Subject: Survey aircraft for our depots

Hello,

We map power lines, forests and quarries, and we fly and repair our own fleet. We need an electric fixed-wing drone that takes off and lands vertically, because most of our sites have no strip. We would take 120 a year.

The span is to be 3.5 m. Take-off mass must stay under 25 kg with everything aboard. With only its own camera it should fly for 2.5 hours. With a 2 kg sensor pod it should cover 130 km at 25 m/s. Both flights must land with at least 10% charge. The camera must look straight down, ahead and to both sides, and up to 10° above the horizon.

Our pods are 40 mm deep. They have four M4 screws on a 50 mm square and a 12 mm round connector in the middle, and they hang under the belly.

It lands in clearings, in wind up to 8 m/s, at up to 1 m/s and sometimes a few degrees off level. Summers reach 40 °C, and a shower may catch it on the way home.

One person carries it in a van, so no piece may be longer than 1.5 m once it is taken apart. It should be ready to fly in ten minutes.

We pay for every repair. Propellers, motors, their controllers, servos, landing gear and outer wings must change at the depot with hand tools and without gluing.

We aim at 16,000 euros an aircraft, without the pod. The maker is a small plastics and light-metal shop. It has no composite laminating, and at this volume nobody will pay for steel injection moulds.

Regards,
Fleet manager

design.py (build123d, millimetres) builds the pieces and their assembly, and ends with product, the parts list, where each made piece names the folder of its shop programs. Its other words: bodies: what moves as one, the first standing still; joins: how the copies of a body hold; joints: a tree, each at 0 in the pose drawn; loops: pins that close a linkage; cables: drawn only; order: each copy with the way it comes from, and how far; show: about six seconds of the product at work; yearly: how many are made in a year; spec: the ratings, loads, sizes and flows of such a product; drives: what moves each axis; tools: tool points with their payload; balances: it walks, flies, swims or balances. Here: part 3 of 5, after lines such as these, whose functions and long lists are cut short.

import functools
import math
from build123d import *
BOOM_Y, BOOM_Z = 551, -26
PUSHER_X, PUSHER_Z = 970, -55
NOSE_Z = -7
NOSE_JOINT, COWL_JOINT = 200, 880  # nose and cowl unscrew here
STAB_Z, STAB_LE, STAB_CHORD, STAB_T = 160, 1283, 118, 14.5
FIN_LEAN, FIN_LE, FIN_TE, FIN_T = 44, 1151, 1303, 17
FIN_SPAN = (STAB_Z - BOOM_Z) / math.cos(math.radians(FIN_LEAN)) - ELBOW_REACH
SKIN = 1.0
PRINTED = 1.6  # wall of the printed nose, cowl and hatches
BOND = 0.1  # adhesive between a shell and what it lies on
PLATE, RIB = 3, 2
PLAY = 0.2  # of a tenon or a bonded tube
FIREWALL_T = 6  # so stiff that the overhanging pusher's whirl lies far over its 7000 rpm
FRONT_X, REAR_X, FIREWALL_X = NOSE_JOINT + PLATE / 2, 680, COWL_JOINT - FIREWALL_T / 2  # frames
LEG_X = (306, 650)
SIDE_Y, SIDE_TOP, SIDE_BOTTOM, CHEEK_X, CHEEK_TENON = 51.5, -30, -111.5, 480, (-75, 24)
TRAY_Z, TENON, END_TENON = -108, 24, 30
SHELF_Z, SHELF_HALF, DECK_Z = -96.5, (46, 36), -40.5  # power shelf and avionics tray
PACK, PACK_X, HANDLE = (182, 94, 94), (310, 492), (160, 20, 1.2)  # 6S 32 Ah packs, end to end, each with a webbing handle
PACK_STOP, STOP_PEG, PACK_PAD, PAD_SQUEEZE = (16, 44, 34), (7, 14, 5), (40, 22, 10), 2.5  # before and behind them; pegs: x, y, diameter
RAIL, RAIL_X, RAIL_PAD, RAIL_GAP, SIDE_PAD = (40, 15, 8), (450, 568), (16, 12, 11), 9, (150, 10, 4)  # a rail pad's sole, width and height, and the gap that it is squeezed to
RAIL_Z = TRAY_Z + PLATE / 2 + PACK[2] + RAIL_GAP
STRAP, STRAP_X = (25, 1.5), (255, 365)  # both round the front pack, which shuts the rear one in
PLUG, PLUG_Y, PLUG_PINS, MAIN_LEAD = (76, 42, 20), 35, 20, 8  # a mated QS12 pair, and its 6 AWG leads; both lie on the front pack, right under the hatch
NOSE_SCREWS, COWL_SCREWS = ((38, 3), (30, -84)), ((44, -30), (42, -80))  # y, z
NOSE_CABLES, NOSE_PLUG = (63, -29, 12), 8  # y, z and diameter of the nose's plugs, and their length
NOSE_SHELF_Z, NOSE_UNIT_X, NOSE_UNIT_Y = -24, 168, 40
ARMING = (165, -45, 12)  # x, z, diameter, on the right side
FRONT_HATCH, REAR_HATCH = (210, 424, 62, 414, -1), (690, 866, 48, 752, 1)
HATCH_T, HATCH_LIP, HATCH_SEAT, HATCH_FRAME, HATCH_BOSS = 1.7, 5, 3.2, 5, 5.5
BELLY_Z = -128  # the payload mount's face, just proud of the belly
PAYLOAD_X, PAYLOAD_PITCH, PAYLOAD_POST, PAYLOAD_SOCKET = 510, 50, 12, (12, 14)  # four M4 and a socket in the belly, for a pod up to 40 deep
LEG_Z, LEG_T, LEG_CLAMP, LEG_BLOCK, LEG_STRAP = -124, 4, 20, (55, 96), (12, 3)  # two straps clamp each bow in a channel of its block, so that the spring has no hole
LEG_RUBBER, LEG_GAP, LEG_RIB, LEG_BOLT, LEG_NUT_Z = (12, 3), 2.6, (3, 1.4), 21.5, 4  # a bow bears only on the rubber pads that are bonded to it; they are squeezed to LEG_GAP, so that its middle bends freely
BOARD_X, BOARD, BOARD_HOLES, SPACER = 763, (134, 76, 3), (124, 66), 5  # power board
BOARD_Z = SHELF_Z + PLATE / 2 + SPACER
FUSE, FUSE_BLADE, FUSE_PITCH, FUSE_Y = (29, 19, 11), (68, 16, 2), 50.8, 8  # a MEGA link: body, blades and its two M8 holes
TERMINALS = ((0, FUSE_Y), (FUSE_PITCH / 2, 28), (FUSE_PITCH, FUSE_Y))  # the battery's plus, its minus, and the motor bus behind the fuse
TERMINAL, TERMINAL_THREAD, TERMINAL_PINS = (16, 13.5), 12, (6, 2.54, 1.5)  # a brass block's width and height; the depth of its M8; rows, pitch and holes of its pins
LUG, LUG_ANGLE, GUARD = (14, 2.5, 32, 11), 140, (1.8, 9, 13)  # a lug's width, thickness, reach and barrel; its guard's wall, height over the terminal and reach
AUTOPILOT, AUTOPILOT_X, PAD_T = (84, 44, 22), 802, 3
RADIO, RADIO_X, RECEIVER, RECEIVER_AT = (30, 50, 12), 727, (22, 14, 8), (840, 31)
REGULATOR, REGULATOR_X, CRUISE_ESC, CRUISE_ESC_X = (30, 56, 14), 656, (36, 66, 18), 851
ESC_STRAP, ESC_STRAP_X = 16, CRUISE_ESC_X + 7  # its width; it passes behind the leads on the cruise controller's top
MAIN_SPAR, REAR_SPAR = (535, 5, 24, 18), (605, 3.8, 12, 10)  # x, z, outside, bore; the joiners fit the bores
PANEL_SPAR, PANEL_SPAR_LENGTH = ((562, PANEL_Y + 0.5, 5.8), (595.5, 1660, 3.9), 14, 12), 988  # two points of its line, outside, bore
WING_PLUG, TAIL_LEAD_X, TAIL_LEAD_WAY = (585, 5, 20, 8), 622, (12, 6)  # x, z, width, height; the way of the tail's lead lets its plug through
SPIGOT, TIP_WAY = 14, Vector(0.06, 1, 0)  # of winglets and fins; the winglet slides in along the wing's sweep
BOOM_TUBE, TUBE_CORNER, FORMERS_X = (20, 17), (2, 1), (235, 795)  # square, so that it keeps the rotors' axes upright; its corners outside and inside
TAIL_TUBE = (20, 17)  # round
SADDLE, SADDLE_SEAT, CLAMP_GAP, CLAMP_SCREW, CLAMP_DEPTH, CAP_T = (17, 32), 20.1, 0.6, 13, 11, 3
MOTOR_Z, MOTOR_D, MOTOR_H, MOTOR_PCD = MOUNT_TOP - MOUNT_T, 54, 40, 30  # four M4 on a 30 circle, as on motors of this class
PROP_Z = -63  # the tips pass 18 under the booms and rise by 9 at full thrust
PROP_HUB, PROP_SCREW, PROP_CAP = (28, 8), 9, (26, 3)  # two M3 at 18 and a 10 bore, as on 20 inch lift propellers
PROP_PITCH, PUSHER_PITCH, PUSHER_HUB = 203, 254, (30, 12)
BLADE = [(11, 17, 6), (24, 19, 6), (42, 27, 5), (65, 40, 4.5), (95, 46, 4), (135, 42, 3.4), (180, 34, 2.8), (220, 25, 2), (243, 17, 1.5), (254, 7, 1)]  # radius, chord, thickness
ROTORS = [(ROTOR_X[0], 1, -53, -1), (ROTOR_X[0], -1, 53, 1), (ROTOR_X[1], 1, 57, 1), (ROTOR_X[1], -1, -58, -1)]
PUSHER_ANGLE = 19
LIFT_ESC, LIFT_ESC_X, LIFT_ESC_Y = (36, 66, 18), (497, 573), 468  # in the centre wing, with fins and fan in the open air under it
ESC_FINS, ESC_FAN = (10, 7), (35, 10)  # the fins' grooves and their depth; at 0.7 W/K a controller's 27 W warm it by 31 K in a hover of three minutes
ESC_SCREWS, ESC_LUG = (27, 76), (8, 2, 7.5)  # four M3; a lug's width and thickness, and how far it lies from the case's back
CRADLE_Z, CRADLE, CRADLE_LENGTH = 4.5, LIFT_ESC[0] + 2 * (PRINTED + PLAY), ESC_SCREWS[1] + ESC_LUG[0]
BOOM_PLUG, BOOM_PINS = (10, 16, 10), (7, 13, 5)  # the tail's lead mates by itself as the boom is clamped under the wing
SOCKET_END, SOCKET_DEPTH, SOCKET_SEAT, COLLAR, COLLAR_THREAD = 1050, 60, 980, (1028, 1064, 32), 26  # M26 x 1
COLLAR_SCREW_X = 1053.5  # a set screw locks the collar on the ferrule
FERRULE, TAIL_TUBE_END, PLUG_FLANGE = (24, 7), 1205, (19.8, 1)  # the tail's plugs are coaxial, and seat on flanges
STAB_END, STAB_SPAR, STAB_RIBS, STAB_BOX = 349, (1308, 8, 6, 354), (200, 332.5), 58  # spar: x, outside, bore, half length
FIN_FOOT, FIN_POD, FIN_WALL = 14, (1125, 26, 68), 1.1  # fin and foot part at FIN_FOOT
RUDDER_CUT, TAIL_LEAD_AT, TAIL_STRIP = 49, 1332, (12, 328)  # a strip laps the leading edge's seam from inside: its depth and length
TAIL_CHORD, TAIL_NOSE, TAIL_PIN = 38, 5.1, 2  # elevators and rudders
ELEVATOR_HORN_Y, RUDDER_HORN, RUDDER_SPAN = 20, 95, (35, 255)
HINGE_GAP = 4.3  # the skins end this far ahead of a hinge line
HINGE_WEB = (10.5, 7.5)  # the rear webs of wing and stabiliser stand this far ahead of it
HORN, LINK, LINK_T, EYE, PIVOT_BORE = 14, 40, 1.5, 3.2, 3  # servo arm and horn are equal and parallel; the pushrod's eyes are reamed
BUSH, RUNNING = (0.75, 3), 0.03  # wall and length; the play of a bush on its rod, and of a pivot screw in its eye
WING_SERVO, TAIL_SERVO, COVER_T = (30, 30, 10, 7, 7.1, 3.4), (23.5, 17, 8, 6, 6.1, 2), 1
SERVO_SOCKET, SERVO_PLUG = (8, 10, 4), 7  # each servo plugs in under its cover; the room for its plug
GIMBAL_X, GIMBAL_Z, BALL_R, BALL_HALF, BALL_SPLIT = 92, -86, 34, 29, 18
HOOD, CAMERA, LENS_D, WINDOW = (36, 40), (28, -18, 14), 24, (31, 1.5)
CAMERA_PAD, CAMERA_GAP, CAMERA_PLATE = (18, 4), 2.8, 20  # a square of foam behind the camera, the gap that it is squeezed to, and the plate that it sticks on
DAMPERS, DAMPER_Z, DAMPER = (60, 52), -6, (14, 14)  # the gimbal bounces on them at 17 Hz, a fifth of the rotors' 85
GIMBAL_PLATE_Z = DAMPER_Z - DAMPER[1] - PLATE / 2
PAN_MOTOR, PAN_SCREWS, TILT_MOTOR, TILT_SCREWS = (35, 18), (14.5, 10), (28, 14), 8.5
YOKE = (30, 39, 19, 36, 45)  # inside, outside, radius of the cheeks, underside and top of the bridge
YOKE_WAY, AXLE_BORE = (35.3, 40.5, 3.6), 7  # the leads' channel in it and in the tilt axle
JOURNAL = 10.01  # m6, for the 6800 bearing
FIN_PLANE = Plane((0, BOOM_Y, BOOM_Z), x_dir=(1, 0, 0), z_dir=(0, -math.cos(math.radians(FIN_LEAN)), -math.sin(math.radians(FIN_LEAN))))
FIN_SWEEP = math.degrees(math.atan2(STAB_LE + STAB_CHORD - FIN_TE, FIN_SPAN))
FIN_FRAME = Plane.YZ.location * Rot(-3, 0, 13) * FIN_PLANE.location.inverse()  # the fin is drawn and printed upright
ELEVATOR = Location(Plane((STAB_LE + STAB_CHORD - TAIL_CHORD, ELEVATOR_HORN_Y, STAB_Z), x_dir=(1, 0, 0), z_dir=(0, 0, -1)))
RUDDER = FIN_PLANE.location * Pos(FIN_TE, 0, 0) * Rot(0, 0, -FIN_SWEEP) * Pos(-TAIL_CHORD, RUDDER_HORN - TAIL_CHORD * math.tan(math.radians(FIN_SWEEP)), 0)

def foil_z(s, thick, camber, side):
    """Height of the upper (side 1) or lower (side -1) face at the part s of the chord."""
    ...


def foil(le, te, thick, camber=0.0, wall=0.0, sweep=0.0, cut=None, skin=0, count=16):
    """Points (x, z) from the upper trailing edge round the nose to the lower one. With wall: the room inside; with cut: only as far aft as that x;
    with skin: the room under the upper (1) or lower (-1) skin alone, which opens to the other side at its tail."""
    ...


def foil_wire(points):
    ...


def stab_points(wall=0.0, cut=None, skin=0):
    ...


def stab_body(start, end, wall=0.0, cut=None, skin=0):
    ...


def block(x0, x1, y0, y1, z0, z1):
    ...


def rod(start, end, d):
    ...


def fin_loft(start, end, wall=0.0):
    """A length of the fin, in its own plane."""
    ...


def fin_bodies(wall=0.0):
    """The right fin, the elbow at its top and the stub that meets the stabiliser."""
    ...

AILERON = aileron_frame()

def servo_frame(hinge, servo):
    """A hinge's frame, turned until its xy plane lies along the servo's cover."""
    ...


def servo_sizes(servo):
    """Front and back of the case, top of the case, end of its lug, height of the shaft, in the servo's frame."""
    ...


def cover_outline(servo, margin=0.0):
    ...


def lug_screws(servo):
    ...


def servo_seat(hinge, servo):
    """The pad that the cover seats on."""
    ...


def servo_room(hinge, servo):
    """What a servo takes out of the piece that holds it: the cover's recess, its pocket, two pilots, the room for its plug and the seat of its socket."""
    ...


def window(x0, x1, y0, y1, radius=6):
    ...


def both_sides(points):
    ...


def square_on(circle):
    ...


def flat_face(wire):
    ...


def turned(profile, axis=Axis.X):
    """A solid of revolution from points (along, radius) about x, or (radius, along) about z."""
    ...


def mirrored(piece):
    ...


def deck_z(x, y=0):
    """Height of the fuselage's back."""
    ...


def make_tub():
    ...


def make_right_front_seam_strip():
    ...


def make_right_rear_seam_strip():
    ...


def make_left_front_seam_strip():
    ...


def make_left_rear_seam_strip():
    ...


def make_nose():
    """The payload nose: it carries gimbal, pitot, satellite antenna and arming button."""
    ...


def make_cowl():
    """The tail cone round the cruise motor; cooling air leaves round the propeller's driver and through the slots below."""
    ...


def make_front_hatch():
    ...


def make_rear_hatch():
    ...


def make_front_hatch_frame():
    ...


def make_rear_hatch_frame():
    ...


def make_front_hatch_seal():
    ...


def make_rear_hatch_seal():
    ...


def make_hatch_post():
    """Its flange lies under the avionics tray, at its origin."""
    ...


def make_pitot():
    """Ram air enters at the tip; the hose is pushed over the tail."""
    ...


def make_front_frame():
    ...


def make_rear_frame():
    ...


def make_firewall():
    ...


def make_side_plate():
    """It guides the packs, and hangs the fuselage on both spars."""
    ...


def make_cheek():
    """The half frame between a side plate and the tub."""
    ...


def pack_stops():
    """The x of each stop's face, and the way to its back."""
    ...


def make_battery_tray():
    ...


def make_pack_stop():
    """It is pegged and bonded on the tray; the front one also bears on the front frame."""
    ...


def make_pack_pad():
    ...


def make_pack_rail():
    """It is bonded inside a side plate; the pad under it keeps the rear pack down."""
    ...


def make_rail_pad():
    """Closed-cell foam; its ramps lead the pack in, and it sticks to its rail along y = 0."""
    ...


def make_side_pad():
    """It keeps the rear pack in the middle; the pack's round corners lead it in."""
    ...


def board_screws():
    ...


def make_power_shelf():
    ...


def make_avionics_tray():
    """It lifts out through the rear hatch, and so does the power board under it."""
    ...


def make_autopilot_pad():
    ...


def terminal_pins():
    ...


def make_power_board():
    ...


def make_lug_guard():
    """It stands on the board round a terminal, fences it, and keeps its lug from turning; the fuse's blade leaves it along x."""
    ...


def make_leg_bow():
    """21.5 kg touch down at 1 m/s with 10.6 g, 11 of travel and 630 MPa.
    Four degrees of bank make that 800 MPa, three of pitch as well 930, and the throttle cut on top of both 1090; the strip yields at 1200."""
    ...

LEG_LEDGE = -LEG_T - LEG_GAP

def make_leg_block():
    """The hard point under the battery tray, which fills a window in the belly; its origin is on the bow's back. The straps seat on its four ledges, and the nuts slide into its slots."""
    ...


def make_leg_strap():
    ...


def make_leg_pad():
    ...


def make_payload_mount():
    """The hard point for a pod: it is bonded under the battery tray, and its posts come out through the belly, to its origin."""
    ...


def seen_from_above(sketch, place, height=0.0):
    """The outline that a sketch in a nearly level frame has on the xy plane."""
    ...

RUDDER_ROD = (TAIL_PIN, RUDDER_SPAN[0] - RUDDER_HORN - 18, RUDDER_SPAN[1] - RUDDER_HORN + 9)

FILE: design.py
def make_tail_collar():
    (start, end, d), thread, seat = COLLAR, COLLAR_THREAD / 2, SOCKET_END + FERRULE[1]
    with BuildPart() as part:
        add(turned([(start, thread), (SOCKET_END + 1, thread), (SOCKET_END + 1, thread - 0.5), (seat, thread - 0.5), (seat, 10.3), (end, 10.3), (end, d / 2 - 4),
                    (end - 7, d / 2), (start + 1, d / 2), (start, d / 2 - 1)]))
        add(rod((COLLAR_SCREW_X, 0, 0), (COLLAR_SCREW_X, 0, -20), 3), mode=Mode.SUBTRACT)  # M3
    return part.part


def make_tail_ferrule():
    bore, r = (TAIL_TUBE[0] + PLAY) / 2, FERRULE[0] / 2
    return turned([(0, bore), (FERRULE[1], bore), (FERRULE[1], r - 0.3), (FERRULE[1] - 0.3, r), (0, r)])


def make_propeller_cap():
    with BuildPart() as part:
        with BuildSketch():
            Circle(PROP_CAP[0] / 2)
            with GridLocations(2 * PROP_SCREW, 0, 2, 1):
                Circle(1.7, mode=Mode.SUBTRACT)
        extrude(amount=PROP_CAP[1])
    return part.part


SPINNER, SPINNER_PIN = (14.5, 25.5, 16), (6, 3)  # radius, length, depth of its M8; x and diameter of the cross hole


def make_spinner():
    """The pusher's nut. The motor drives and brakes it, so no hand of thread would hold: two set screws lock it, and balance each other."""
    r, length, depth = SPINNER
    with BuildPart() as part:
        with BuildSketch():
            with BuildLine():
                Polyline((length, 0), (depth, 0), (depth, 4), (0, 4), (0, r), (6, r))
                ThreePointArc((6, r), (16, 11.8), (23, 5.5))
                TangentArc((23, 5.5), (length, 0), tangent=(0.55, -0.835))
            make_face()
        revolve(axis=Axis.X)
        with Locations((SPINNER_PIN[0], 0)):
            Hole(SPINNER_PIN[1] / 2)  # M3; a pin spanner tightens the nut before the screws go in
    return part.part


# ---------------------------------------------------------------- tail
def stab_skin_holes(side):
    hinge = ELEVATOR.position.X
    holes = [window(hinge - HINGE_GAP, hinge + 60, 0.5 - STAB_RIBS[1], STAB_RIBS[1] - 0.5, 2)]
    cover = seen_from_above(cover_outline(TAIL_SERVO, 0.6), servo_frame(ELEVATOR, TAIL_SERVO), TAIL_SERVO[4])
    return holes + [cover, cover.mirror(Plane.XZ)] * (side < 0)


def stab_skin(side):
    with BuildPart() as part:
        add(stab_body(-STAB_END, STAB_END))
        add(block(1200, 1500, -400, 400, *sorted((STAB_Z + side * BOND / 2, STAB_Z + side * 40))), mode=Mode.INTERSECT)
        add(stab_body(-400, 400, SKIN, skin=side), mode=Mode.SUBTRACT)
        for hole in stab_skin_holes(side):
            extrude(hole, amount=300, both=True, mode=Mode.SUBTRACT)
    return part.part


def make_upper_tail_skin():
    return stab_skin(1)


def make_lower_tail_skin():
    return stab_skin(-1)


def tail_rib_of(hinged):
    hinge = ELEVATOR.position.X
    with BuildPart() as part:
        with BuildSketch():
            add(flat_face(foil_wire(stab_points(SKIN + BOND, hinge - HINGE_WEB[1] + (RIB / 2 if hinged else -RIB / 2 - 0.1)))))
            if hinged:
                with Locations((hinge - 6, STAB_Z)):
                    SlotOverall(18, 6)
                with Locations((hinge, STAB_Z)):
                    Circle((TAIL_PIN + 0.1) / 2, mode=Mode.SUBTRACT)
            else:  # the nose strip runs past
                with Locations((STAB_LE + TAIL_STRIP[0] + 0.5, STAB_Z)):
                    Rectangle(20, 20, align=(Align.MAX, Align.CENTER), mode=Mode.SUBTRACT)
            with Locations((STAB_SPAR[0], STAB_Z)):
                Circle((STAB_SPAR[1] + PLAY) / 2, mode=Mode.SUBTRACT)
            with Locations((TAIL_LEAD_AT - 2, STAB_Z)):
                SlotOverall(22, 6, mode=Mode.SUBTRACT)
        extrude(amount=RIB / 2, both=True)
    return part.part


def make_tail_rib():
    return tail_rib_of(False)


def make_tail_hinge_rib():
    return tail_rib_of(True)


def make_tail_nose_strip():
    half = TAIL_STRIP[1] / 2
    with BuildPart() as part:
        add(stab_body(-half, half, SKIN + BOND, STAB_LE + TAIL_STRIP[0]))
        add(block(STAB_LE, STAB_LE + 2.2, -half, half, STAB_Z - 9, STAB_Z + 9), mode=Mode.SUBTRACT)  # room for a bead of adhesive
        add(rod((STAB_LE + TAIL_STRIP[0], -half, STAB_Z), (STAB_LE + TAIL_STRIP[0], half, STAB_Z), 6), mode=Mode.SUBTRACT)
    return part.part


def make_tail_web():
    s = (ELEVATOR.position.X - HINGE_WEB[1] + RIB / 2 - STAB_LE) / STAB_CHORD
    with BuildPart() as part:
        with BuildSketch():
            Rectangle(STAB_RIBS[1] - RIB / 2 - STAB_BOX - PLAY, round(2 * (foil_z(s, STAB_T, 0, 1) - SKIN - BOND / 2), 2))
        extrude(amount=RIB / 2, both=True)
    return part.part


def make_elevator_box():
    """The stabiliser's middle: it holds both servos and the middle hinge's bush."""
    hinge = ELEVATOR.position.X
    with BuildPart() as part:
        add(stab_body(0, STAB_BOX, SKIN + BOND, hinge - HINGE_WEB[1] + RIB / 2))
        add(block(1200, STAB_SPAR[0] - 6, -1, 99, 0, 300), mode=Mode.SUBTRACT)
        with BuildSketch(Plane.XZ):
            with Locations((hinge - 6, STAB_Z)):
                SlotOverall(18, 6)
            with Locations((hinge, STAB_Z)):
                Circle(3.8)
        extrude(amount=-2.5)
        add(servo_seat(ELEVATOR, TAIL_SERVO))
        add(servo_room(ELEVATOR, TAIL_SERVO), mode=Mode.SUBTRACT)
        add([rod((x, -1, STAB_Z), (x, 99, STAB_Z), d + PLAY) for x, d in (STAB_SPAR[:2], (hinge, TAIL_PIN + 2 * BUSH[0]))], mode=Mode.SUBTRACT)
        mirror(about=Plane.XZ)
    return part.part


def make_fin_foot():
    """The socket for the tail's tube, with a spigot for the fin; it is drawn in the fin's plane, and bonded while both tubes stand in the booms' jig."""
    start, r, taper = FIN_POD[0], FIN_POD[1] / 2, FIN_POD[2]
    with BuildPart() as part:
        with BuildSketch():
            with BuildLine():
                Polyline((FIN_TE + 1, 0), (start, 0), (start, 1.8 - r), (start + 16, -r), (FIN_TE - taper, -r))
                EllipticalCenterArc((FIN_TE - taper, 0), taper + 1, r, start_angle=-90, arc_size=90)
            make_face()
        revolve(axis=Axis.X)
        add([fin_loft(0, FIN_FOOT), fin_loft(FIN_FOOT - 1, FIN_FOOT + SPIGOT, FIN_WALL + BOND)])
        add(block(TAIL_TUBE_END - 26, TAIL_TUBE_END + 4, FIN_FOOT - 2, 40, -4, 4), mode=Mode.SUBTRACT)
        add([rod((start - 1, 0, 0), (TAIL_TUBE_END, 0, 0), TAIL_TUBE[0] + PLAY), rod((start, 0, 0), (FIN_TE - 28, 0, 0), TAIL_TUBE[1])], mode=Mode.SUBTRACT)
        add(block(TAIL_TUBE_END + 6, TAIL_TUBE_END + 38, 0, 40, -3.5, 3.5), mode=Mode.SUBTRACT)  # the leads
    return part.part


@functools.cache
def right_fin():
    """The hollow fin, with its elbow and the spigot for the stabiliser."""
    front, back, _, end, _ = servo_sizes(TAIL_SERVO)
    low, high = (y - RUDDER_HORN + gap for y, gap in zip(RUDDER_SPAN, (-0.5, 0.5)))
    with BuildPart() as room:
        add(fin_bodies(FIN_WALL))
        add(block(front - 6, back + 12, end - 11, 13, -20, 20).moved(RUDDER), mode=Mode.SUBTRACT)
    with BuildPart() as part:
        add(fin_bodies())
        add(stab_body(STAB_END - SPIGOT, STAB_END + 1, SKIN + BOND))
        add(room.part, mode=Mode.SUBTRACT)
        add([block(-HINGE_GAP, 60, low, high, -15, 15).moved(RUDDER), rod((0, low, 0), (0, high, 0), 2 * TAIL_NOSE + 1.4).moved(RUDDER)], mode=Mode.SUBTRACT)
        add(rod((0, RUDDER_ROD[1] - 15, 0), (0, RUDDER_ROD[2], 0), TAIL_PIN + PLAY).moved(RUDDER), mode=Mode.SUBTRACT)
        add(servo_seat(RUDDER, TAIL_SERVO))
        add(servo_room(RUDDER, TAIL_SERVO), mode=Mode.SUBTRACT)
        add([rod((x, STAB_END - SPIGOT - 1, STAB_Z), (x, STAB_END + 8, STAB_Z), d) for x, d in ((STAB_SPAR[0], STAB_SPAR[1] + PLAY), (TAIL_LEAD_AT, 7))], mode=Mode.SUBTRACT)
    return part.part


def make_right_fin():
    with BuildPart() as part:
        add(right_fin().solid().transform_shape(Matrix(FIN_FRAME.wrapped.Transformation())))
    return part.part


def make_left_fin():
    return mirrored(make_right_fin())


# ---------------------------------------------------------------- gimbal, about the middle of its ball
def make_gimbal_plate():
    with BuildPart() as part:
        with BuildSketch():
            RectangleRounded(DAMPERS[0] + 10, DAMPERS[1] + 10, 5)
            Circle(3.5, mode=Mode.SUBTRACT)
            with GridLocations(*DAMPERS, 2, 2):
                Circle(1.7, mode=Mode.SUBTRACT)
            with PolarLocations(PAN_SCREWS[0], 4):
                Circle(1.45, mode=Mode.SUBTRACT)
        extrude(amount=PLATE / 2, both=True)
    return part.part


def make_yoke():
    inside, outside, cheek, under, top = YOKE
    way_y, way_z, way_d = YOKE_WAY
    with BuildPart() as part:
        with BuildSketch(Plane.YZ) as arch:
            Rectangle(2 * outside, top, align=(Align.CENTER, Align.MIN))
            fillet(arch.vertices().group_by(Axis.Y)[-1], 15)
            add(window(-inside, inside, -20, under, 6), mode=Mode.SUBTRACT)
        extrude(amount=10, both=True)
        add([rod((0, side * inside, 0), (0, side * outside, 0), 2 * cheek) for side in (1, -1)])
        chamfer([e for e in part.edges().filter_by(GeomType.CIRCLE) if abs(e.radius - cheek) < 0.01 and abs(e.arc_center.Y) > outside - 0.1], 1.5)
        add(rod((0, 0, under), (0, 0, top), PAN_MOTOR[0] - 3))
        with BuildLine(Plane.YZ):  # the leads' channel, down both arms
            FilletPolyline((-way_y, 0), (-way_y, way_z), (way_y, way_z), (way_y, 0), radius=10)
        with BuildSketch(Plane.XY):
            with Locations((0, -way_y)):
                Circle(way_d / 2)
        sweep(mode=Mode.SUBTRACT)
        add(rod((0, 0, way_z - 2.5), (0, 0, top), 12), mode=Mode.SUBTRACT)
        for x in (PAN_SCREWS[1], -PAN_SCREWS[1]):
            add([rod((x, 0, under), (x, 0, top), 2.9), rod((x, 0, under), (x, 0, top - 5), 5)], mode=Mode.SUBTRACT)
        for x in (TILT_SCREWS, -TILT_SCREWS):
            add([rod((x, inside, 0), (x, outside, 0), 2.4), rod((x, inside + 5, 0), (x, outside, 0), 4.4)], mode=Mode.SUBTRACT)
        add(rod((0, inside, 0), (0, way_y + 2.2, 0), 7), mode=Mode.SUBTRACT)
        add([rod((0, -inside, 0), (0, -outside, 0), 12.1), rod((0, 1.2 - outside, 0), (0, -outside, 0), 18.2)], mode=Mode.SUBTRACT)
    return part.part


def make_cheek_cap():
    with BuildPart() as part:
        Cylinder(9, 1.2, align=(Align.CENTER, Align.CENTER, Align.MIN))
        chamfer(part.edges().sort_by(Axis.Z)[-1], 0.3)
    return part.part


def make_tilt_axle():
    """Its journal takes a 6800 bearing; the camera's lead runs through it."""
    return turned([(0, AXLE_BORE / 2), (9, AXLE_BORE / 2), (9, 4.7), (8.7, JOURNAL / 2), (4, JOURNAL / 2), (4, 6), (0, 6)])


BALL_SCREW_Z, BALL_SEAT = 24, (19.05, 5)  # a 6800 bearing is bonded in the seat


def ball_body(wall=0.0):
    with BuildPart() as part:
        with BuildSketch(Plane.YZ):
            Circle(BALL_R - wall)
            Rectangle(2 * (BALL_HALF - wall), 50, align=(Align.CENTER, Align.MIN), mode=Mode.INTERSECT)
        revolve(axis=Axis.Y)
    return part.part.rotate(Axis.Y, -45)


def ball_shell(start, end, kept):
    with BuildPart() as part:
        add(ball_body())
        add(block(start, end, -50, 50, -50, 50), mode=Mode.INTERSECT)
        add(ball_body(1.8).cut(*kept), mode=Mode.SUBTRACT)
    return part.part


def make_ball():
    half, front, _ = CAMERA[0] / 2 + PLAY, *CAMERA[1:]
    cup = YOKE[0] - TILT_MOTOR[1]
    kept = [block(front - 2, 10, -half - 1.6, half + 1.6, -half - 1.6, half + 1.6), rod((-40, 0, 0), (front, 0, 0), LENS_D + 4.5), rod((0, half + 0.2, 0), (0, 40, 0), TILT_MOTOR[0] + 3.4),
            rod((0, 6.5 - BALL_HALF, 0), (0, -40, 0), 23), *[rod((8, 0, z), (40, 0, z), 7) for z in (BALL_SCREW_Z, -BALL_SCREW_Z)]]
    with BuildPart() as part:
        add(ball_shell(-50, BALL_SPLIT, kept))
        add(turned([(-HOOD[1], 0), (-27, 0), (-27, HOOD[0] / 2), (1 - HOOD[1], HOOD[0] / 2), (-HOOD[1], HOOD[0] / 2 - 1)]))
        add([block(front, 30, -half, half, -half, half), rod((-50, 0, 0), (0, 0, 0), LENS_D + 1), rod((-50, 0, 0), (WINDOW[1] + 1 - HOOD[1], 0, 0), WINDOW[0] + 0.4)], mode=Mode.SUBTRACT)
        add(rod((0, cup, 0), (0, 40, 0), TILT_MOTOR[0] + PLAY), mode=Mode.SUBTRACT)
        add([rod((0, BALL_SEAT[1] - BALL_HALF, 0), (0, -40, 0), BALL_SEAT[0]), rod((0, 0, 0), (0, -40, 0), 16.5)], mode=Mode.SUBTRACT)
        add([rod((9, 0, z), (40, 0, z), 1.7) for z in (BALL_SCREW_Z, -BALL_SCREW_Z)], mode=Mode.SUBTRACT)
    return part.part


def make_ball_cap():
    """Its rim seats on the ball; a cross of ribs carries the plate for the camera's pad."""
    face = CAMERA[2] + CAMERA_GAP
    with BuildPart() as part:
        add(ball_shell(BALL_SPLIT, 50, [rod((0, 0, z), (40, 0, z), 7) for z in (BALL_SCREW_Z, -BALL_SCREW_Z)]))
        add(block(face, BALL_R - 1.6, -1.5, 1.5, -7, 7).fuse(block(face, BALL_R - 1.6, -7, 7, -1.5, 1.5)))
        with BuildSketch(Plane.YZ.offset(face)):
            RectangleRounded(CAMERA_PLATE, CAMERA_PLATE, 4)
        extrude(amount=PRINTED)
        for z in (BALL_SCREW_Z, -BALL_SCREW_Z):
            add([rod((0, 0, z), (40, 0, z), 2.5), rod((BALL_SPLIT + 2.5, 0, z), (40, 0, z), 4.8)], mode=Mode.SUBTRACT)
    return part.part


def make_camera_pad():
    """Closed-cell foam; it presses the camera against its seat in the ball."""
    with BuildPart() as part:
        with BuildSketch():
            RectangleRounded(CAMERA_PAD[0], CAMERA_PAD[0], 3)
        extrude(amount=CAMERA_PAD[1])
    return part.part


# ---------------------------------------------------------------- bought parts
@functools.cache
def screw(kind, d, length):
    """The origin is under the head, and the shank points to -z."""
    across, high = {"ISO4762": {2: (3.8, 2), 2.5: (4.5, 2.5), 3: (5.5, 3), 4: (7, 4)}, "ISO7380": {2.5: (4.7, 1.4), 3: (5.7, 1.65), 4: (7.6, 2.2), 8: (14, 4.4)}, "ISO7045": {2: (4, 1.6)}, "TAPPING": {2.2: (4.2, 1.8)}}[kind][d]
    crown = {"ISO4762": 0.9, "ISO7380": 0.5}.get(kind, 0.65)
    shoulder = {"ISO4762": 0.9, "ISO7380": 0.25}.get(kind, 0.5)
    with BuildPart() as part:
        add(turned([(0, -length), (0.38 * d, -length), (d / 2, 0.12 * d - length), (d / 2, 0), (across / 2, 0), (across / 2, shoulder * high), (crown * across / 2, high), (0, high)], Axis.Z))
        with BuildSketch(Plane.XY.offset(high)):
            if kind in ("ISO4762", "ISO7380"):
                RegularPolygon((0.8 if kind == "ISO4762" else 0.62) * d / 2, 6, major_radius=False)
            else:
                Rectangle(d, 0.5)
                Rectangle(0.5, d)
        extrude(amount=-0.55 * high, mode=Mode.SUBTRACT)
    return part.part


def set_screw(length):
    """M3; the origin is the middle of its top face."""
    with BuildPart() as part:
        add(turned([(0, -length), (1.15, -length), (1.5, 0.36 - length), (1.5, 0), (0, 0)], Axis.Z))
        with BuildSketch():
            RegularPolygon(0.75, 6, major_radius=False)
        extrude(amount=-1.5, mode=Mode.SUBTRACT)
    return part.part


def tube(outside, bore, length):
    """Along z from 0."""
    return turned([(bore / 2, 0), (outside / 2, 0), (outside / 2, length), (bore / 2, length)], Axis.Z)


def square_tube(outside, bore, length):
    with BuildPart() as part:
        with BuildSketch():
            RectangleRounded(outside, outside, TUBE_CORNER[0])
            RectangleRounded(bore, bore, TUBE_CORNER[1], mode=Mode.SUBTRACT)
        extrude(amount=length)
    return part.part


def round_bar(d, length, edge=0.4):
    """A dowel or a round plug, along z from 0."""
    return turned([(0, 0), (d / 2 - edge, 0), (d / 2, edge), (d / 2, length - edge), (d / 2 - edge, length), (0, length)], Axis.Z)


def lock_nut():
    """M4, with a nylon ring."""
    with BuildPart() as part:
        with BuildSketch():
            RegularPolygon(3.5, 6, major_radius=False)
        extrude(amount=3.2)
        Cylinder(3.3, 5, align=(Align.CENTER, Align.CENTER, Align.MIN))
        Hole(2)
    return part.part


def board_terminal():
    """It stands on z = 0. Its square pins measure 0.1 more over their corners than the plated holes, and cut into them."""
    (wide, high), hole = TERMINAL, TERMINAL_PINS[2]
    with BuildPart() as part:
        Box(wide, wide, high, align=(Align.CENTER, Align.CENTER, Align.MIN))
        with BuildSketch(), terminal_pins():
            RegularPolygon((hole + 0.1) / 2, 4, rotation=45)
        extrude(amount=-BOARD[2] - 0.5)
        with Locations((0, 0, high)):
            Hole(4, TERMINAL_THREAD)
    return part.part


def fuse_link():
    """Its blades lie on z = 0."""
    with BuildPart() as part:
        with BuildSketch():
            RectangleRounded(*FUSE_BLADE[:2], 4)
            with GridLocations(FUSE_PITCH, 0, 2, 1):
                Circle(4.35, mode=Mode.SUBTRACT)
        extrude(amount=FUSE_BLADE[2])
        add(case(FUSE).moved(Pos(0, 0, (FUSE_BLADE[2] - FUSE[2]) / 2)))
    return part.part


def cable_lug():
    wide, thick, reach, barrel = LUG
    with BuildPart() as part:
        with BuildSketch():
            Circle(wide / 2)
            Rectangle(wide, wide, align=(Align.MIN, Align.CENTER))
            Circle(4.2, mode=Mode.SUBTRACT)
        extrude(amount=thick)
        add([block(wide - 3, wide, -barrel / 3, barrel / 3, 0, barrel / 2), rod((wide - 2, 0, barrel / 2 + 0.5), (reach, 0, barrel / 2 + 0.5), barrel)])
    return part.part


def insert(d, length):
    return turned([(d / 2, 0), (d / 2, -length), (d / 2 + 0.5, -length), (d / 2 + 0.5, 0)], Axis.Z)


def case(size, radius=2):
    """A unit's housing, standing on z = 0."""
    with BuildPart() as part:
        Box(*size, align=(Align.CENTER, Align.CENTER, Align.MIN))
        fillet(part.edges().filter_by(Axis.Z), radius)
        chamfer(part.edges().group_by(Axis.Z)[-1], 0.6)
    return part.part


def finned_case(size, fins):
    with BuildPart() as part:
        add(case(size))
        with Locations((0, 0, size[2])), GridLocations(0, size[1] / (fins + 1), 1, fins):
            Box(size[0] - 8, size[1] / (fins + 1) / 2, 0.5 * size[2], mode=Mode.SUBTRACT)
    return part.part


def lift_controller():
    """Its back is z = 0. The fan blows into the fins, and the air leaves them at both ends."""
    (wide, length, high), (grooves, deep), (fan, thick), (lug, lug_t, drop) = LIFT_ESC, ESC_FINS, ESC_FAN, ESC_LUG
    with BuildPart() as part:
        add(case(LIFT_ESC))
        with Locations((0, 0, high)), GridLocations((wide - 2) / grooves, 0, grooves, 1):
            Box((wide - 2) / grooves - 1.2, length, 2 * deep, mode=Mode.SUBTRACT)
        with BuildSketch(Plane.XY.offset(drop)):
            with GridLocations(ESC_SCREWS[0], 0, 2, 1):
                SlotOverall(CRADLE_LENGTH, lug, rotation=90)
            with GridLocations(*ESC_SCREWS, 2, 2):
                Circle(1.7, mode=Mode.SUBTRACT)
        extrude(amount=lug_t)
        with BuildSketch(Plane.XY.offset(high)):
            RectangleRounded(fan, fan, 3)
            Circle(fan / 2 - 1, mode=Mode.SUBTRACT)
            Circle(fan / 4)
        extrude(amount=thick)
        with Locations((0, 0, high + thick / 2)), PolarLocations(fan / 3, 7):
            Box(fan / 4 - 1, 8, 0.8, rotation=(40, 0, 0))
    return part.part

def standoff(length):
    with BuildPart() as part:
        with BuildSketch():
            RegularPolygon(2.75, 6, major_radius=False)
            Circle(1.5, mode=Mode.SUBTRACT)
        extrude(amount=length)
    return part.part


def battery():
    """Its handle lies slack in a groove of its sleeve."""
    length, wide, thick = HANDLE
    with BuildPart() as part:
        add(case(PACK, 6))
        add(block(-length / 2, length / 2, -wide / 2 - 2, wide / 2 + 2, PACK[2] - 3, PACK[2]), mode=Mode.SUBTRACT)
        add(block(-length / 2, length / 2, -wide / 2, wide / 2, PACK[2] - thick, PACK[2]))
    return part.part


def strap_round(tray_z, size, wide):
    """A closed strap round a tray and the case that stands on it."""
    half, low, high = size[1] / 2, tray_z - PLATE / 2, tray_z + PLATE / 2 + size[2]
    with BuildPart() as part:
        with BuildSketch(Plane.YZ):
            add(window(-half - STRAP[1], half + STRAP[1], low - STRAP[1], high + STRAP[1], STRAP[1] + 0.6))
            add(window(-half, half, low, high, 0.6), mode=Mode.SUBTRACT)
        extrude(amount=wide / 2, both=True)
    return part.part


def motor_stator(base, core, start, end):
    """An outrunner's base and wound stack; z = 0 is the mounting face, and the motor hangs to -z."""
    with BuildPart() as part:
        add(turned([(4.05, 0), (base / 2 - 1, 0), (base / 2, -1), (base / 2, 2 - start), (10, 2 - start), (10, -start), (core / 2, -start), (core / 2, -end), (4.05, -end)], Axis.Z))
        with Locations((0, 0, -(start + end) / 2)), PolarLocations(core / 2, 18):
            Box(14, 1.6, end - start, mode=Mode.SUBTRACT)
        add([rod((x, y, 0), (x, y, -6.5), 4) for x, y in square_on(MOTOR_PCD)], mode=Mode.SUBTRACT)
    return part.part


def motor_bell(d, core, start, end, nose):
    """Its bell with the magnets, its shaft, and the nose (radius, z) that takes the propeller."""
    with BuildPart() as part:
        add(turned([(0, -1), (4, -1), (4, 5.8 - end), (core / 2 + 0.5, 5.8 - end), (core / 2 + 0.5, -start), (d / 2, -start), (d / 2, 3.5 - end), (d / 2 - 6, -end), *nose], Axis.Z))
        with Locations((0, 0, -end)), PolarLocations(d / 2 - 9.5, 6):
            Cylinder(3.5, 12, mode=Mode.SUBTRACT)
    return part.part


PROP_SEAT = PROP_Z + PROP_HUB[1] / 2 - MOTOR_Z
PUSHER_SEAT = COWL_JOINT - PUSHER_X + PUSHER_HUB[1] / 2


def lift_rotor():
    with BuildPart() as part:
        add(motor_bell(MOTOR_D, 46, 5.5, MOTOR_H, [(12, -MOTOR_H), (12, PROP_SEAT), (4.98, PROP_SEAT), (4.98, PROP_SEAT - 6), (0, PROP_SEAT - 6)]))
        add([rod((x, 0, PROP_SEAT), (x, 0, PROP_SEAT + 8), 3) for x in (PROP_SCREW, -PROP_SCREW)], mode=Mode.SUBTRACT)
    return part.part


def cruise_rotor():
    return motor_bell(50, 42, 8.5, 62, [(9, -62), (9, PUSHER_SEAT + 6), (14, PUSHER_SEAT + 4), (14, PUSHER_SEAT), (4, PUSHER_SEAT), (4, PUSHER_SEAT - 25), (0, PUSHER_SEAT - 25)])


def propeller(pitch, hand, hub, bore, screws):
    """Two blades along x that push air to -z; hand 1 turns counterclockwise, seen from +z."""
    wires = []
    for r, chord, thick in BLADE:
        angle = min(math.atan(pitch / (2 * math.pi * r)), math.radians(32)) * min(max(r - BLADE[0][0], 0) / 35, 1)
        lead = 0.5 - 0.12 * min(r / 90, 1)
        points = foil(-lead * chord, (1 - lead) * chord, thick, 0.03 * chord * min(r / 60, 1), count=8)
        wires.append(foil_wire([(r, -hand * (u * math.cos(angle) + 0.8 * v * math.sin(angle)), 0.8 * v * math.cos(angle) - u * math.sin(angle)) for u, v in points]))
    blade = Solid.make_loft(wires)
    with BuildPart() as part:
        Cylinder(hub[0] / 2, hub[1], rotation=(0, 0, 90))
        add([blade, blade.rotate(Axis.Z, 180)])
        Hole(bore / 2)
        if screws:
            with GridLocations(2 * PROP_SCREW, 0, 2, 1):
                Hole(1.6)
    return part.part


def servo_case(servo):
    """About its shaft, in the servo's frame."""
    front, back, top, end, _ = servo_sizes(servo)
    with BuildPart() as part:
        add(block(front + LINK, back + LINK, end + 6, top, -servo[2] / 2, servo[2] / 2))
        fillet(part.edges().filter_by(Axis.Y), 1)
        add(block(front + LINK + 1.5, back + LINK - 1.5, end, end + 6, -servo[2] / 2, servo[2] / 2))
        add(rod((0, top - 6, 0), (0, top, 0), 4.06), mode=Mode.SUBTRACT)
        add([rod((x + LINK, y, -9), (x + LINK, y, 9), 2) for x, y in lug_screws(servo)], mode=Mode.SUBTRACT)
    return part.part


def servo_arm():
    with BuildPart() as part:
        with BuildSketch(Plane.XZ):
            with Locations((0, HORN / 2)):
                SlotCenterToCenter(HORN, 2 * EYE, rotation=90)
            with Locations((0, HORN)):
                Circle(1, mode=Mode.SUBTRACT)
        extrude(amount=1, both=True)
        add([rod((0, -9, 0), (0, -1, 0), 4), rod((0, -3.4, 0), (0, -1, 0), 6)])
    return part.part


def pivot_screw():
    """A shoulder screw: M2, with a ground shoulder 2 long; z = 0 is the shoulder's face."""
    r = (PIVOT_BORE - RUNNING) / 2
    with BuildPart() as part:
        add(turned([(0, -2.5), (1, -2.5), (1, 0), (r, 0), (r, 2), (2.5, 2), (2.5, 3.8), (0, 3.8)], Axis.Z))
        with BuildSketch(Plane.XY.offset(3.8)):
            RegularPolygon(0.75, 6, major_radius=False)
        extrude(amount=-1.2, mode=Mode.SUBTRACT)
    return part.part


def bush(pin):
    return tube(pin + 2 * BUSH[0], pin + RUNNING, BUSH[1])


def boom_plug():
    """It stands on z = 0, and its nose leads it into the socket."""
    with BuildPart() as part:
        Box(*BOOM_PLUG[:2], BOOM_PLUG[2] - PLAY, align=(Align.CENTER, Align.CENTER, Align.MIN))
        Box(*BOOM_PINS[:2], BOOM_PLUG[2] + BOOM_PINS[2], align=(Align.CENTER, Align.CENTER, Align.MIN))
        chamfer(part.edges().group_by(Axis.Z)[-1], 1)
    return part.part


def boom_socket():
    with BuildPart() as part:
        Box(*BOOM_PLUG, align=(Align.CENTER, Align.CENTER, Align.MIN))
        Box(*(size + 2 * PLAY for size in BOOM_PINS), align=(Align.CENTER, Align.CENTER, Align.MIN), mode=Mode.SUBTRACT)
    return part.part


def wing_plug():
    with BuildPart() as part:
        with BuildSketch():
            RectangleRounded(*WING_PLUG[2:], 2)
        extrude(amount=6, both=True)
    return part.part


def servo_socket():
    with BuildPart() as part:
        Box(*SERVO_SOCKET)
        chamfer(part.edges().filter_by(Axis.Y).group_by(Axis.Z)[-1], 0.8)
    return part.part


def damper():
    """A hollow ball of silicone between two caps, with an M3 stud above and an M3 thread below."""
    r, high = DAMPER[0] / 2, DAMPER[1]
    with BuildPart() as part:
        with BuildSketch(Plane.XZ):
            with BuildLine():
                Polyline((4.5, 2 - high), (4.5, -high), (1.5, -high), (1.5, 4 - high), (0, 4 - high), (0, 4), (1.5, 4), (1.5, 0), (4.5, 0), (4.5, -2))
                ThreePointArc((4.5, -2), (r, -high / 2), (4.5, 2 - high))
            make_face()
        revolve(axis=Axis.Z)
    return part.part


def tail_receptacle():
    """Its flange begins at z = 0, on the step in the tail's socket."""
    r, (flange, thick) = (BOOM_TUBE[1] - 0.1) / 2, PLUG_FLANGE
    return turned([(0, -PLUG_LENGTH), (r, -PLUG_LENGTH), (r, 0), (flange / 2, 0), (flange / 2, thick), (5.1, thick), (5.1, -8), (0, -8)], Axis.Z)


def tail_plug():
    """Its flange ends at z = 0, on the end of the tail's tube."""
    r, (flange, thick) = (TAIL_TUBE[1] - 0.1) / 2, PLUG_FLANGE
    return turned([(0, -10), (4, -10), (5, -8), (5, -thick), (flange / 2, -thick), (flange / 2, 0), (r, 0), (r, PLUG_LENGTH), (0, PLUG_LENGTH)], Axis.Z)


def pan_stator():
    with BuildPart() as part:
        add(turned([(5, 0), (PAN_MOTOR[0] / 2, 0), (PAN_MOTOR[0] / 2, -5), (14, -5), (14, -13), (5, -13)], Axis.Z))
        with PolarLocations(PAN_SCREWS[0], 4):
            Hole(1.25, 4.5)
    return part.part


def pan_rotor():
    r, high = PAN_MOTOR[0] / 2, PAN_MOTOR[1]
    with BuildPart() as part:
        add(turned([(2.55, -2), (4.96, -2), (4.96, -13.2), (14.4, -13.2), (14.4, -5.4), (r, -5.4), (r, -high), (2.55, -high)], Axis.Z))
        add([rod((x, 0, -high), (x, 0, 4.2 - high), 2.5) for x in (PAN_SCREWS[1], -PAN_SCREWS[1])], mode=Mode.SUBTRACT)
    return part.part


def tilt_stator():
    with BuildPart() as part:
        add(turned([(0, 0), (12, 0), (12, -3), (10.5, -3), (10.5, -11), (2.04, -11), (2.04, -4), (0, -4)], Axis.Z))
        with GridLocations(2 * TILT_SCREWS, 0, 2, 1):
            Hole(1, 4.5)
    return part.part


def tilt_rotor():
    r, high = TILT_MOTOR[0] / 2, TILT_MOTOR[1]
    return turned([(0, -4.3), (2, -4.3), (2, -11.2), (10.9, -11.2), (10.9, -3.4), (r, -3.4), (r, -high), (0, -high)], Axis.Z)


def camera():
    half, front, back = CAMERA[0] / 2, *CAMERA[1:]
    with BuildPart() as part:
        add(block(front, back, -half, half, -half, half))
        fillet(part.edges().filter_by(Axis.X), 2)
        add(turned([(-35, 0), (front, 0), (front, LENS_D / 2), (-36.5, LENS_D / 2), (-36.5, LENS_D / 2 - 2)]))
    return part.part


# ---------------------------------------------------------------- places
def other_side(v):
    v = Vector(v)
    return Vector(v.X, -v.Y, v.Z)


def opposite(place, flip="y"):
    """The same place on the left, for a piece that is symmetric across the named axis of its own."""
    plane = Plane(place)
    return Location(Plane(other_side(plane.origin), x_dir=other_side(plane.x_dir) * (-1 if flip == "x" else 1), z_dir=other_side(plane.z_dir) * (-1 if flip == "z" else 1)))


def pair(piece, *places, flip="y"):
    """Copies at the places on the right, then at the same places on the left."""
    return [p * piece for p in places] + [opposite(p, flip) * piece for p in places]


def aim(point, way):
    return Location(Plane(Vector(point), z_dir=Vector(way)))


def spot(place, *point):
    return (place * Pos(*point)).position


def across(x):
    return Location(Plane.YZ.offset(x))


def lengthwise(y):
    return Location(Plane.XZ.offset(-y))


UP, DOWN, FORE, AFT, RIGHT, LEFT = (0, 0, 1), (0, 0, -1), (-1, 0, 0), (1, 0, 0), (0, 1, 0), (0, -1, 0)
FLAPS = {"aileron": (AILERON, WING_SERVO, [-20, 20]), "elevator": (ELEVATOR, TAIL_SERVO, [-15, 25]), "rudder": (RUDDER, TAIL_SERVO, [-25, 25])}
SERVOS = [(servo_frame(hinge, servo), servo) for hinge, servo, _ in FLAPS.values()]
MOTORS = [Pos(x, side * BOOM_Y, MOTOR_Z) for x, side, _, _ in ROTORS]
DISCS = [Pos(x, side * BOOM_Y, PROP_Z) * Rot(0, 0, angle) for x, side, angle, _ in ROTORS]
CRUISE = Location(Plane((COWL_JOINT, 0, PUSHER_Z), x_dir=(0, 0, 1), z_dir=FORE))
GIMBAL = Pos(GIMBAL_X, 0, GIMBAL_Z)
SPINNER_X = PUSHER_X + PUSHER_HUB[1] / 2 + 1.6
PAN_Z = GIMBAL_PLATE_Z - PLATE / 2
POSTS = [(GIMBAL_X + sx * DAMPERS[0] / 2, sy * DAMPERS[1] / 2) for sx in (1, -1) for sy in (1, -1)]
TRAY_TOP, DECK_TOP = TRAY_Z + PLATE / 2, DECK_Z + PLATE / 2
PACK_TOP, BOARD_TOP, SOCKET_STEP, TUBE_UNDER = TRAY_TOP + PACK[2], BOARD_Z + BOARD[2], SOCKET_END - SOCKET_DEPTH, BOOM_Z - BOOM_TUBE[0] / 2
TAIL_TUBE_START, PLUG_LENGTH = SOCKET_STEP + 2.5, 22
WASHERS = (1.6, 0.5)  # a flat and a spring washer under each terminal's screw
TERMINAL_TOPS = [Pos(BOARD_X + x, y, BOARD_TOP + TERMINAL[1]) for x, y in TERMINALS]
LUG_PLACES = [top * Pos(0, 0, blade) * Rot(0, 0, LUG_ANGLE) for top, blade in zip(TERMINAL_TOPS, (FUSE_BLADE[2], 0))]
WASHER_PLACES = [*(place * Pos(0, 0, LUG[1]) for place in LUG_PLACES), TERMINAL_TOPS[2] * Pos(0, 0, FUSE_BLADE[2])]
LEG_CLAMPS = [(x, y) for x in LEG_X for y in (LEG_CLAMP, -LEG_CLAMP)]
LEG_BOLTS = [(x + way * LEG_BOLT, y) for way in (1, -1) for x, y in LEG_CLAMPS]
ESC_LUGS = [(x + sx * ESC_SCREWS[0] / 2, LIFT_ESC_Y + sy * ESC_SCREWS[1] / 2, CRADLE_Z - PLAY - ESC_LUG[2]) for x in LIFT_ESC_X for sx in (1, -1) for sy in (1, -1)]
BOOM_PLUG_X, TUBE_TOP = REAR_SPAR[0] + SADDLE[0] / 2 + BOND + BOOM_PLUG[0] / 2, TUBE_UNDER + BOOM_TUBE[0]
FIN_WAY = FIN_PLANE.y_dir + FIN_PLANE.x_dir * ((STAB_LE - FIN_LE) / FIN_SPAN + math.tan(math.radians(FIN_SWEEP))) / 2  # along the fin's middle
SPAR_WAY = (Vector(PANEL_SPAR[1]) - Vector(PANEL_SPAR[0])).normalized()


def on_boom(x, z=BOOM_Z):
    return Pos(x, BOOM_Y, z)


def at_shaft(frame, servo):
    return frame * Pos(-LINK, 0, servo_sizes(servo)[4])


if __name__ == "__main__":
    lift_props = {hand: propeller(PROP_PITCH, hand, PROP_HUB, 10, True) for hand in (1, -1)}
    lift_stator, lift_bell, prop_cap, insert3, insert4 = motor_stator(40, 46, 7, MOTOR_H - 6), lift_rotor(), make_propeller_cap(), insert(3, 4), insert(4, 6)
    leg_bow, leg_block, leg_pad, leg_strap, pack, strap, bobbin = make_leg_bow(), make_leg_block(), make_leg_pad(), make_leg_strap(), battery(), strap_round(TRAY_Z, PACK, STRAP[0]), damper()
    terminal, guard, tail_bush = board_terminal(), make_lug_guard(), bush(TAIL_PIN)
    stops, pack_stop = [Pos(x, 0, TRAY_TOP) * Rot(0, 0, 90 - 90 * way) for x, way in pack_stops()], make_pack_stop()
    legs = [Pos(x, 0, LEG_Z) * Rot(0, 0, turn) for x, turn in zip(LEG_X, (0, 180))]
    hatch_screws = [(h[3], 0, deck_z(h[3])) for h in (FRONT_HATCH, REAR_HATCH)]
    spacer, post = tube(6, 3.2, SPACER), standoff(DECK_Z - PLATE / 2 - BOARD_Z - BOARD[2])
    rod_slope = -math.degrees(math.atan2(servo_sizes(TAIL_SERVO)[4], LINK))
    web_frame = AILERON * Location(Plane.YZ.offset(-HINGE_WEB[0]))
    assembly = Compound(children=[
        Pos() * make_tub(),  # Tub-1
        Pos() * make_right_front_seam_strip(),  # Right front seam strip-1
        Pos() * make_left_front_seam_strip(),  # Left front seam strip-1
        Pos() * make_right_rear_seam_strip(),  # Right rear seam strip-1
        Pos() * make_left_rear_seam_strip(),  # Left rear seam strip-1
        Pos() * make_nose(),  # Nose-1
        Pos() * make_cowl(),  # Cowl-1
        Pos() * make_front_hatch(),  # Front hatch-1
        Pos() * make_rear_hatch(),  # Rear hatch-1
        Pos() * make_front_hatch_frame(),  # Front hatch frame-1
        Pos() * make_rear_hatch_frame(),  # Rear hatch frame-1
        Pos() * make_front_hatch_seal(),  # Front hatch seal-1
        Pos() * make_rear_hatch_seal(),  # Rear hatch seal-1
        Pos(REAR_HATCH[3], 0, DECK_Z - PLATE / 2) * make_hatch_post(),  # Hatch post-1
        *[Pos(x, y, z - 2.5) * screw("ISO7380", 4, 10) for x, y, z in hatch_screws],  # Hatch screw
        *[Pos(x, y, z - HATCH_BOSS) * insert4 for x, y, z in hatch_screws],  # Hatch insert
        Pos(0, 0, NOSE_Z) * make_pitot(),  # Pitot-1
        across(FRONT_X) * make_front_frame(),  # Front frame-1
        across(REAR_X) * make_rear_frame(),  # Rear frame-1
        across(FIREWALL_X) * make_firewall(),  # Firewall-1
        *pair(make_side_plate(), lengthwise(SIDE_Y), flip="z"),  # Side plate
        *pair(make_cheek(), across(CHEEK_X), flip="z"),  # Cheek
        Pos(0, 0, TRAY_Z) * make_battery_tray(),  # Battery tray-1
        Pos(0, 0, SHELF_Z) * make_power_shelf(),  # Power shelf-1
        Pos(0, 0, DECK_Z) * make_avionics_tray(),  # Avionics tray-1
        *[aim((NOSE_JOINT, y, z), AFT) * insert3 for y, z in both_sides(NOSE_SCREWS)],  # Nose insert
        *[aim((NOSE_JOINT + PLATE, y, z), AFT) * screw("ISO4762", 3, 8) for y, z in both_sides(NOSE_SCREWS)],  # Nose screw
        *pair(round_bar(NOSE_CABLES[2], NOSE_PLUG), aim((NOSE_JOINT, *NOSE_CABLES[:2]), FORE)),  # Nose plug
        *pair(round_bar(NOSE_CABLES[2], NOSE_PLUG), aim((NOSE_JOINT, *NOSE_CABLES[:2]), AFT)),  # Nose socket
        *[aim((COWL_JOINT, y, z), FORE) * insert3 for y, z in both_sides(COWL_SCREWS)],  # Cowl insert
        *[aim((COWL_JOINT - FIREWALL_T, y, z), FORE) * screw("ISO4762", 3, 12) for y, z in both_sides(COWL_SCREWS)],  # Cowl screw
        *[place * leg_bow for place in legs],  # Leg bow
        *[place * leg_block for place in legs],  # Leg block
        *[Pos(x, y, z) * leg_pad for z in (LEG_Z, LEG_Z - LEG_T - LEG_RUBBER[1]) for x, y in LEG_CLAMPS],  # Leg pad
        *[Pos(x, y, LEG_Z + LEG_LEDGE - LEG_STRAP[1]) * leg_strap for x, y in LEG_CLAMPS],  # Leg strap
        *[Pos(x, y, LEG_Z + LEG_NUT_Z) * lock_nut() for x, y in LEG_BOLTS],  # Leg nut
        *[aim((x, y, LEG_Z + LEG_LEDGE - LEG_STRAP[1]), DOWN) * screw("ISO7380", 4, 20) for x, y in LEG_BOLTS],  # Leg screw
        Pos(PAYLOAD_X, 0, BELLY_Z) * make_payload_mount(),  # Payload mount-1
        *[aim((PAYLOAD_X + x, y, BELLY_Z), DOWN) * insert4 for x, y in square_on(PAYLOAD_PITCH * 2 ** 0.5)],  # Payload insert
        Pos(PAYLOAD_X, 0, BELLY_Z) * round_bar(*PAYLOAD_SOCKET),  # Payload socket-1
        *[place * pack_stop for place in stops],  # Pack stop
        across(pack_stops()[1][0] - PACK_PAD[2]) * Pos(0, TRAY_TOP + PACK_PAD[1] / 2 + 2) * make_pack_pad(),  # Pack pad-1
        *pair(make_pack_rail(), *[Pos(x, SIDE_Y - PLATE / 2, RAIL_Z) for x in RAIL_X], flip="x"),  # Pack rail
        *pair(make_rail_pad(), *[lengthwise(SIDE_Y - PLATE / 2 - RAIL[1] + RAIL_PAD[1] / 2) * Pos(x, RAIL_Z) for x in RAIL_X], flip="z"),  # Rail pad
        *pair(make_side_pad(), lengthwise(SIDE_Y - PLATE / 2) * Pos(PACK_X[1], TRAY_TOP + SIDE_PAD[1] / 2 + 3), flip="x"),  # Side pad
        *[Pos(x, 0, TRAY_TOP) * pack for x in PACK_X],  # Battery
        *[Pos(x, 0, 0) * strap for x in STRAP_X],  # Battery strap
        *pair(case(PLUG), Pos(PACK_X[0], PLUG_Y, PACK_TOP)),  # Battery plug
        Pos(REGULATOR_X, 0, TRAY_TOP) * Rot(0, 0, 90) * finned_case((REGULATOR[1], REGULATOR[0], REGULATOR[2]), 5),  # Servo regulator-1
        Pos(BOARD_X, 0, BOARD_Z) * make_power_board(),  # Power board-1
        *[Pos(BOARD_X + x, y, BOARD_TOP) * terminal for x, y in TERMINALS],  # Board terminal
        *[Pos(BOARD_X + x, y, BOARD_TOP) * guard for x, y in TERMINALS[:2]],  # Lug guard
        TERMINAL_TOPS[0] * Pos(FUSE_PITCH / 2, 0, 0) * fuse_link(),  # Fuse-1
        *[place * cable_lug() for place in LUG_PLACES],  # Cable lug
        *[place * tube(16, 8.4, WASHERS[0]) for place in WASHER_PLACES],  # Lug washer
        *[place * Pos(0, 0, WASHERS[0]) * tube(16, 8.4, WASHERS[1]) for place in WASHER_PLACES],  # Lug spring washer
        *[place * Pos(0, 0, sum(WASHERS)) * screw("ISO7380", 8, 14) for place in WASHER_PLACES],  # Lug screw
        *[Pos(x, y, BOARD_Z - SPACER) * spacer for x, y in board_screws()],  # Spacer
        *[Pos(x, y, BOARD_Z + BOARD[2]) * post for x, y in board_screws()],  # Standoff
        *[aim((x, y, SHELF_Z - PLATE / 2), DOWN) * screw("ISO4762", 3, 16) for x, y in board_screws()],  # Board screw
        *[Pos(x, y, DECK_TOP) * screw("ISO4762", 3, 8) for x, y in board_screws()],  # Tray screw
        Pos(AUTOPILOT_X, 0, DECK_TOP) * make_autopilot_pad(),  # Autopilot pad-1
        Pos(AUTOPILOT_X, 0, DECK_TOP + PAD_T) * case(AUTOPILOT, 4),  # Autopilot-1
        Pos(RADIO_X, 0, DECK_TOP) * Rot(0, 0, 90) * finned_case((RADIO[1], RADIO[0], RADIO[2]), 5),  # Radio-1
        Pos(*RECEIVER_AT, DECK_TOP) * case(RECEIVER),  # Receiver-1
        Pos(CRUISE_ESC_X, 0, SHELF_Z + PLATE / 2) * finned_case(CRUISE_ESC, 10),  # Cruise controller-1
        Pos(ESC_STRAP_X, 0, 0) * strap_round(SHELF_Z, CRUISE_ESC, ESC_STRAP),  # Controller strap-1
        Pos(NOSE_UNIT_X, 0, NOSE_SHELF_Z) * turned([(0, 0), (24, 0), (24, 10), (19, 14), (0, 14)], Axis.Z),  # Satellite antenna-1
        Pos(NOSE_UNIT_X, -NOSE_UNIT_Y, NOSE_SHELF_Z) * case((24, 20, 10)),  # Airspeed sensor-1
        Pos(NOSE_UNIT_X, NOSE_UNIT_Y, NOSE_SHELF_Z) * case((36, 20, 10)),  # Gimbal controller-1
        aim((ARMING[0], 58, ARMING[1]), RIGHT) * turned([(0, 0), (ARMING[2] / 2, 0), (ARMING[2] / 2, 16), (4.5, 16), (4.5, 17), (0, 17.4)], Axis.Z),  # Arming button-1
        CRUISE * motor_stator(44, 42, 10, 54),  # Cruise stator-1
        CRUISE * cruise_rotor(),  # Cruise rotor-1
        *[CRUISE * Pos(x, y, FIREWALL_T) * tube(9, 4.3, 0.8) for x, y in square_on(MOTOR_PCD)],  # Cruise motor washer
        *[CRUISE * Pos(x, y, FIREWALL_T + 0.8) * screw("ISO4762", 4, 12) for x, y in square_on(MOTOR_PCD)],  # Cruise motor screw
        Pos(PUSHER_X - COWL_JOINT, 0, 0) * CRUISE * Rot(0, 0, -PUSHER_ANGLE) * propeller(PUSHER_PITCH, 1, PUSHER_HUB, 8, False),  # Pusher propeller-1
        aim((PUSHER_X + PUSHER_HUB[1] / 2, 0, PUSHER_Z), AFT) * tube(16, 8.4, 1.6),  # Pusher washer-1
        Pos(SPINNER_X, 0, PUSHER_Z) * make_spinner(),  # Spinner-1
        *[aim((SPINNER_X + SPINNER_PIN[0], 0, PUSHER_Z + 14 * way[2]), way) * set_screw(10) for way in (DOWN, UP)],  # Spinner screw
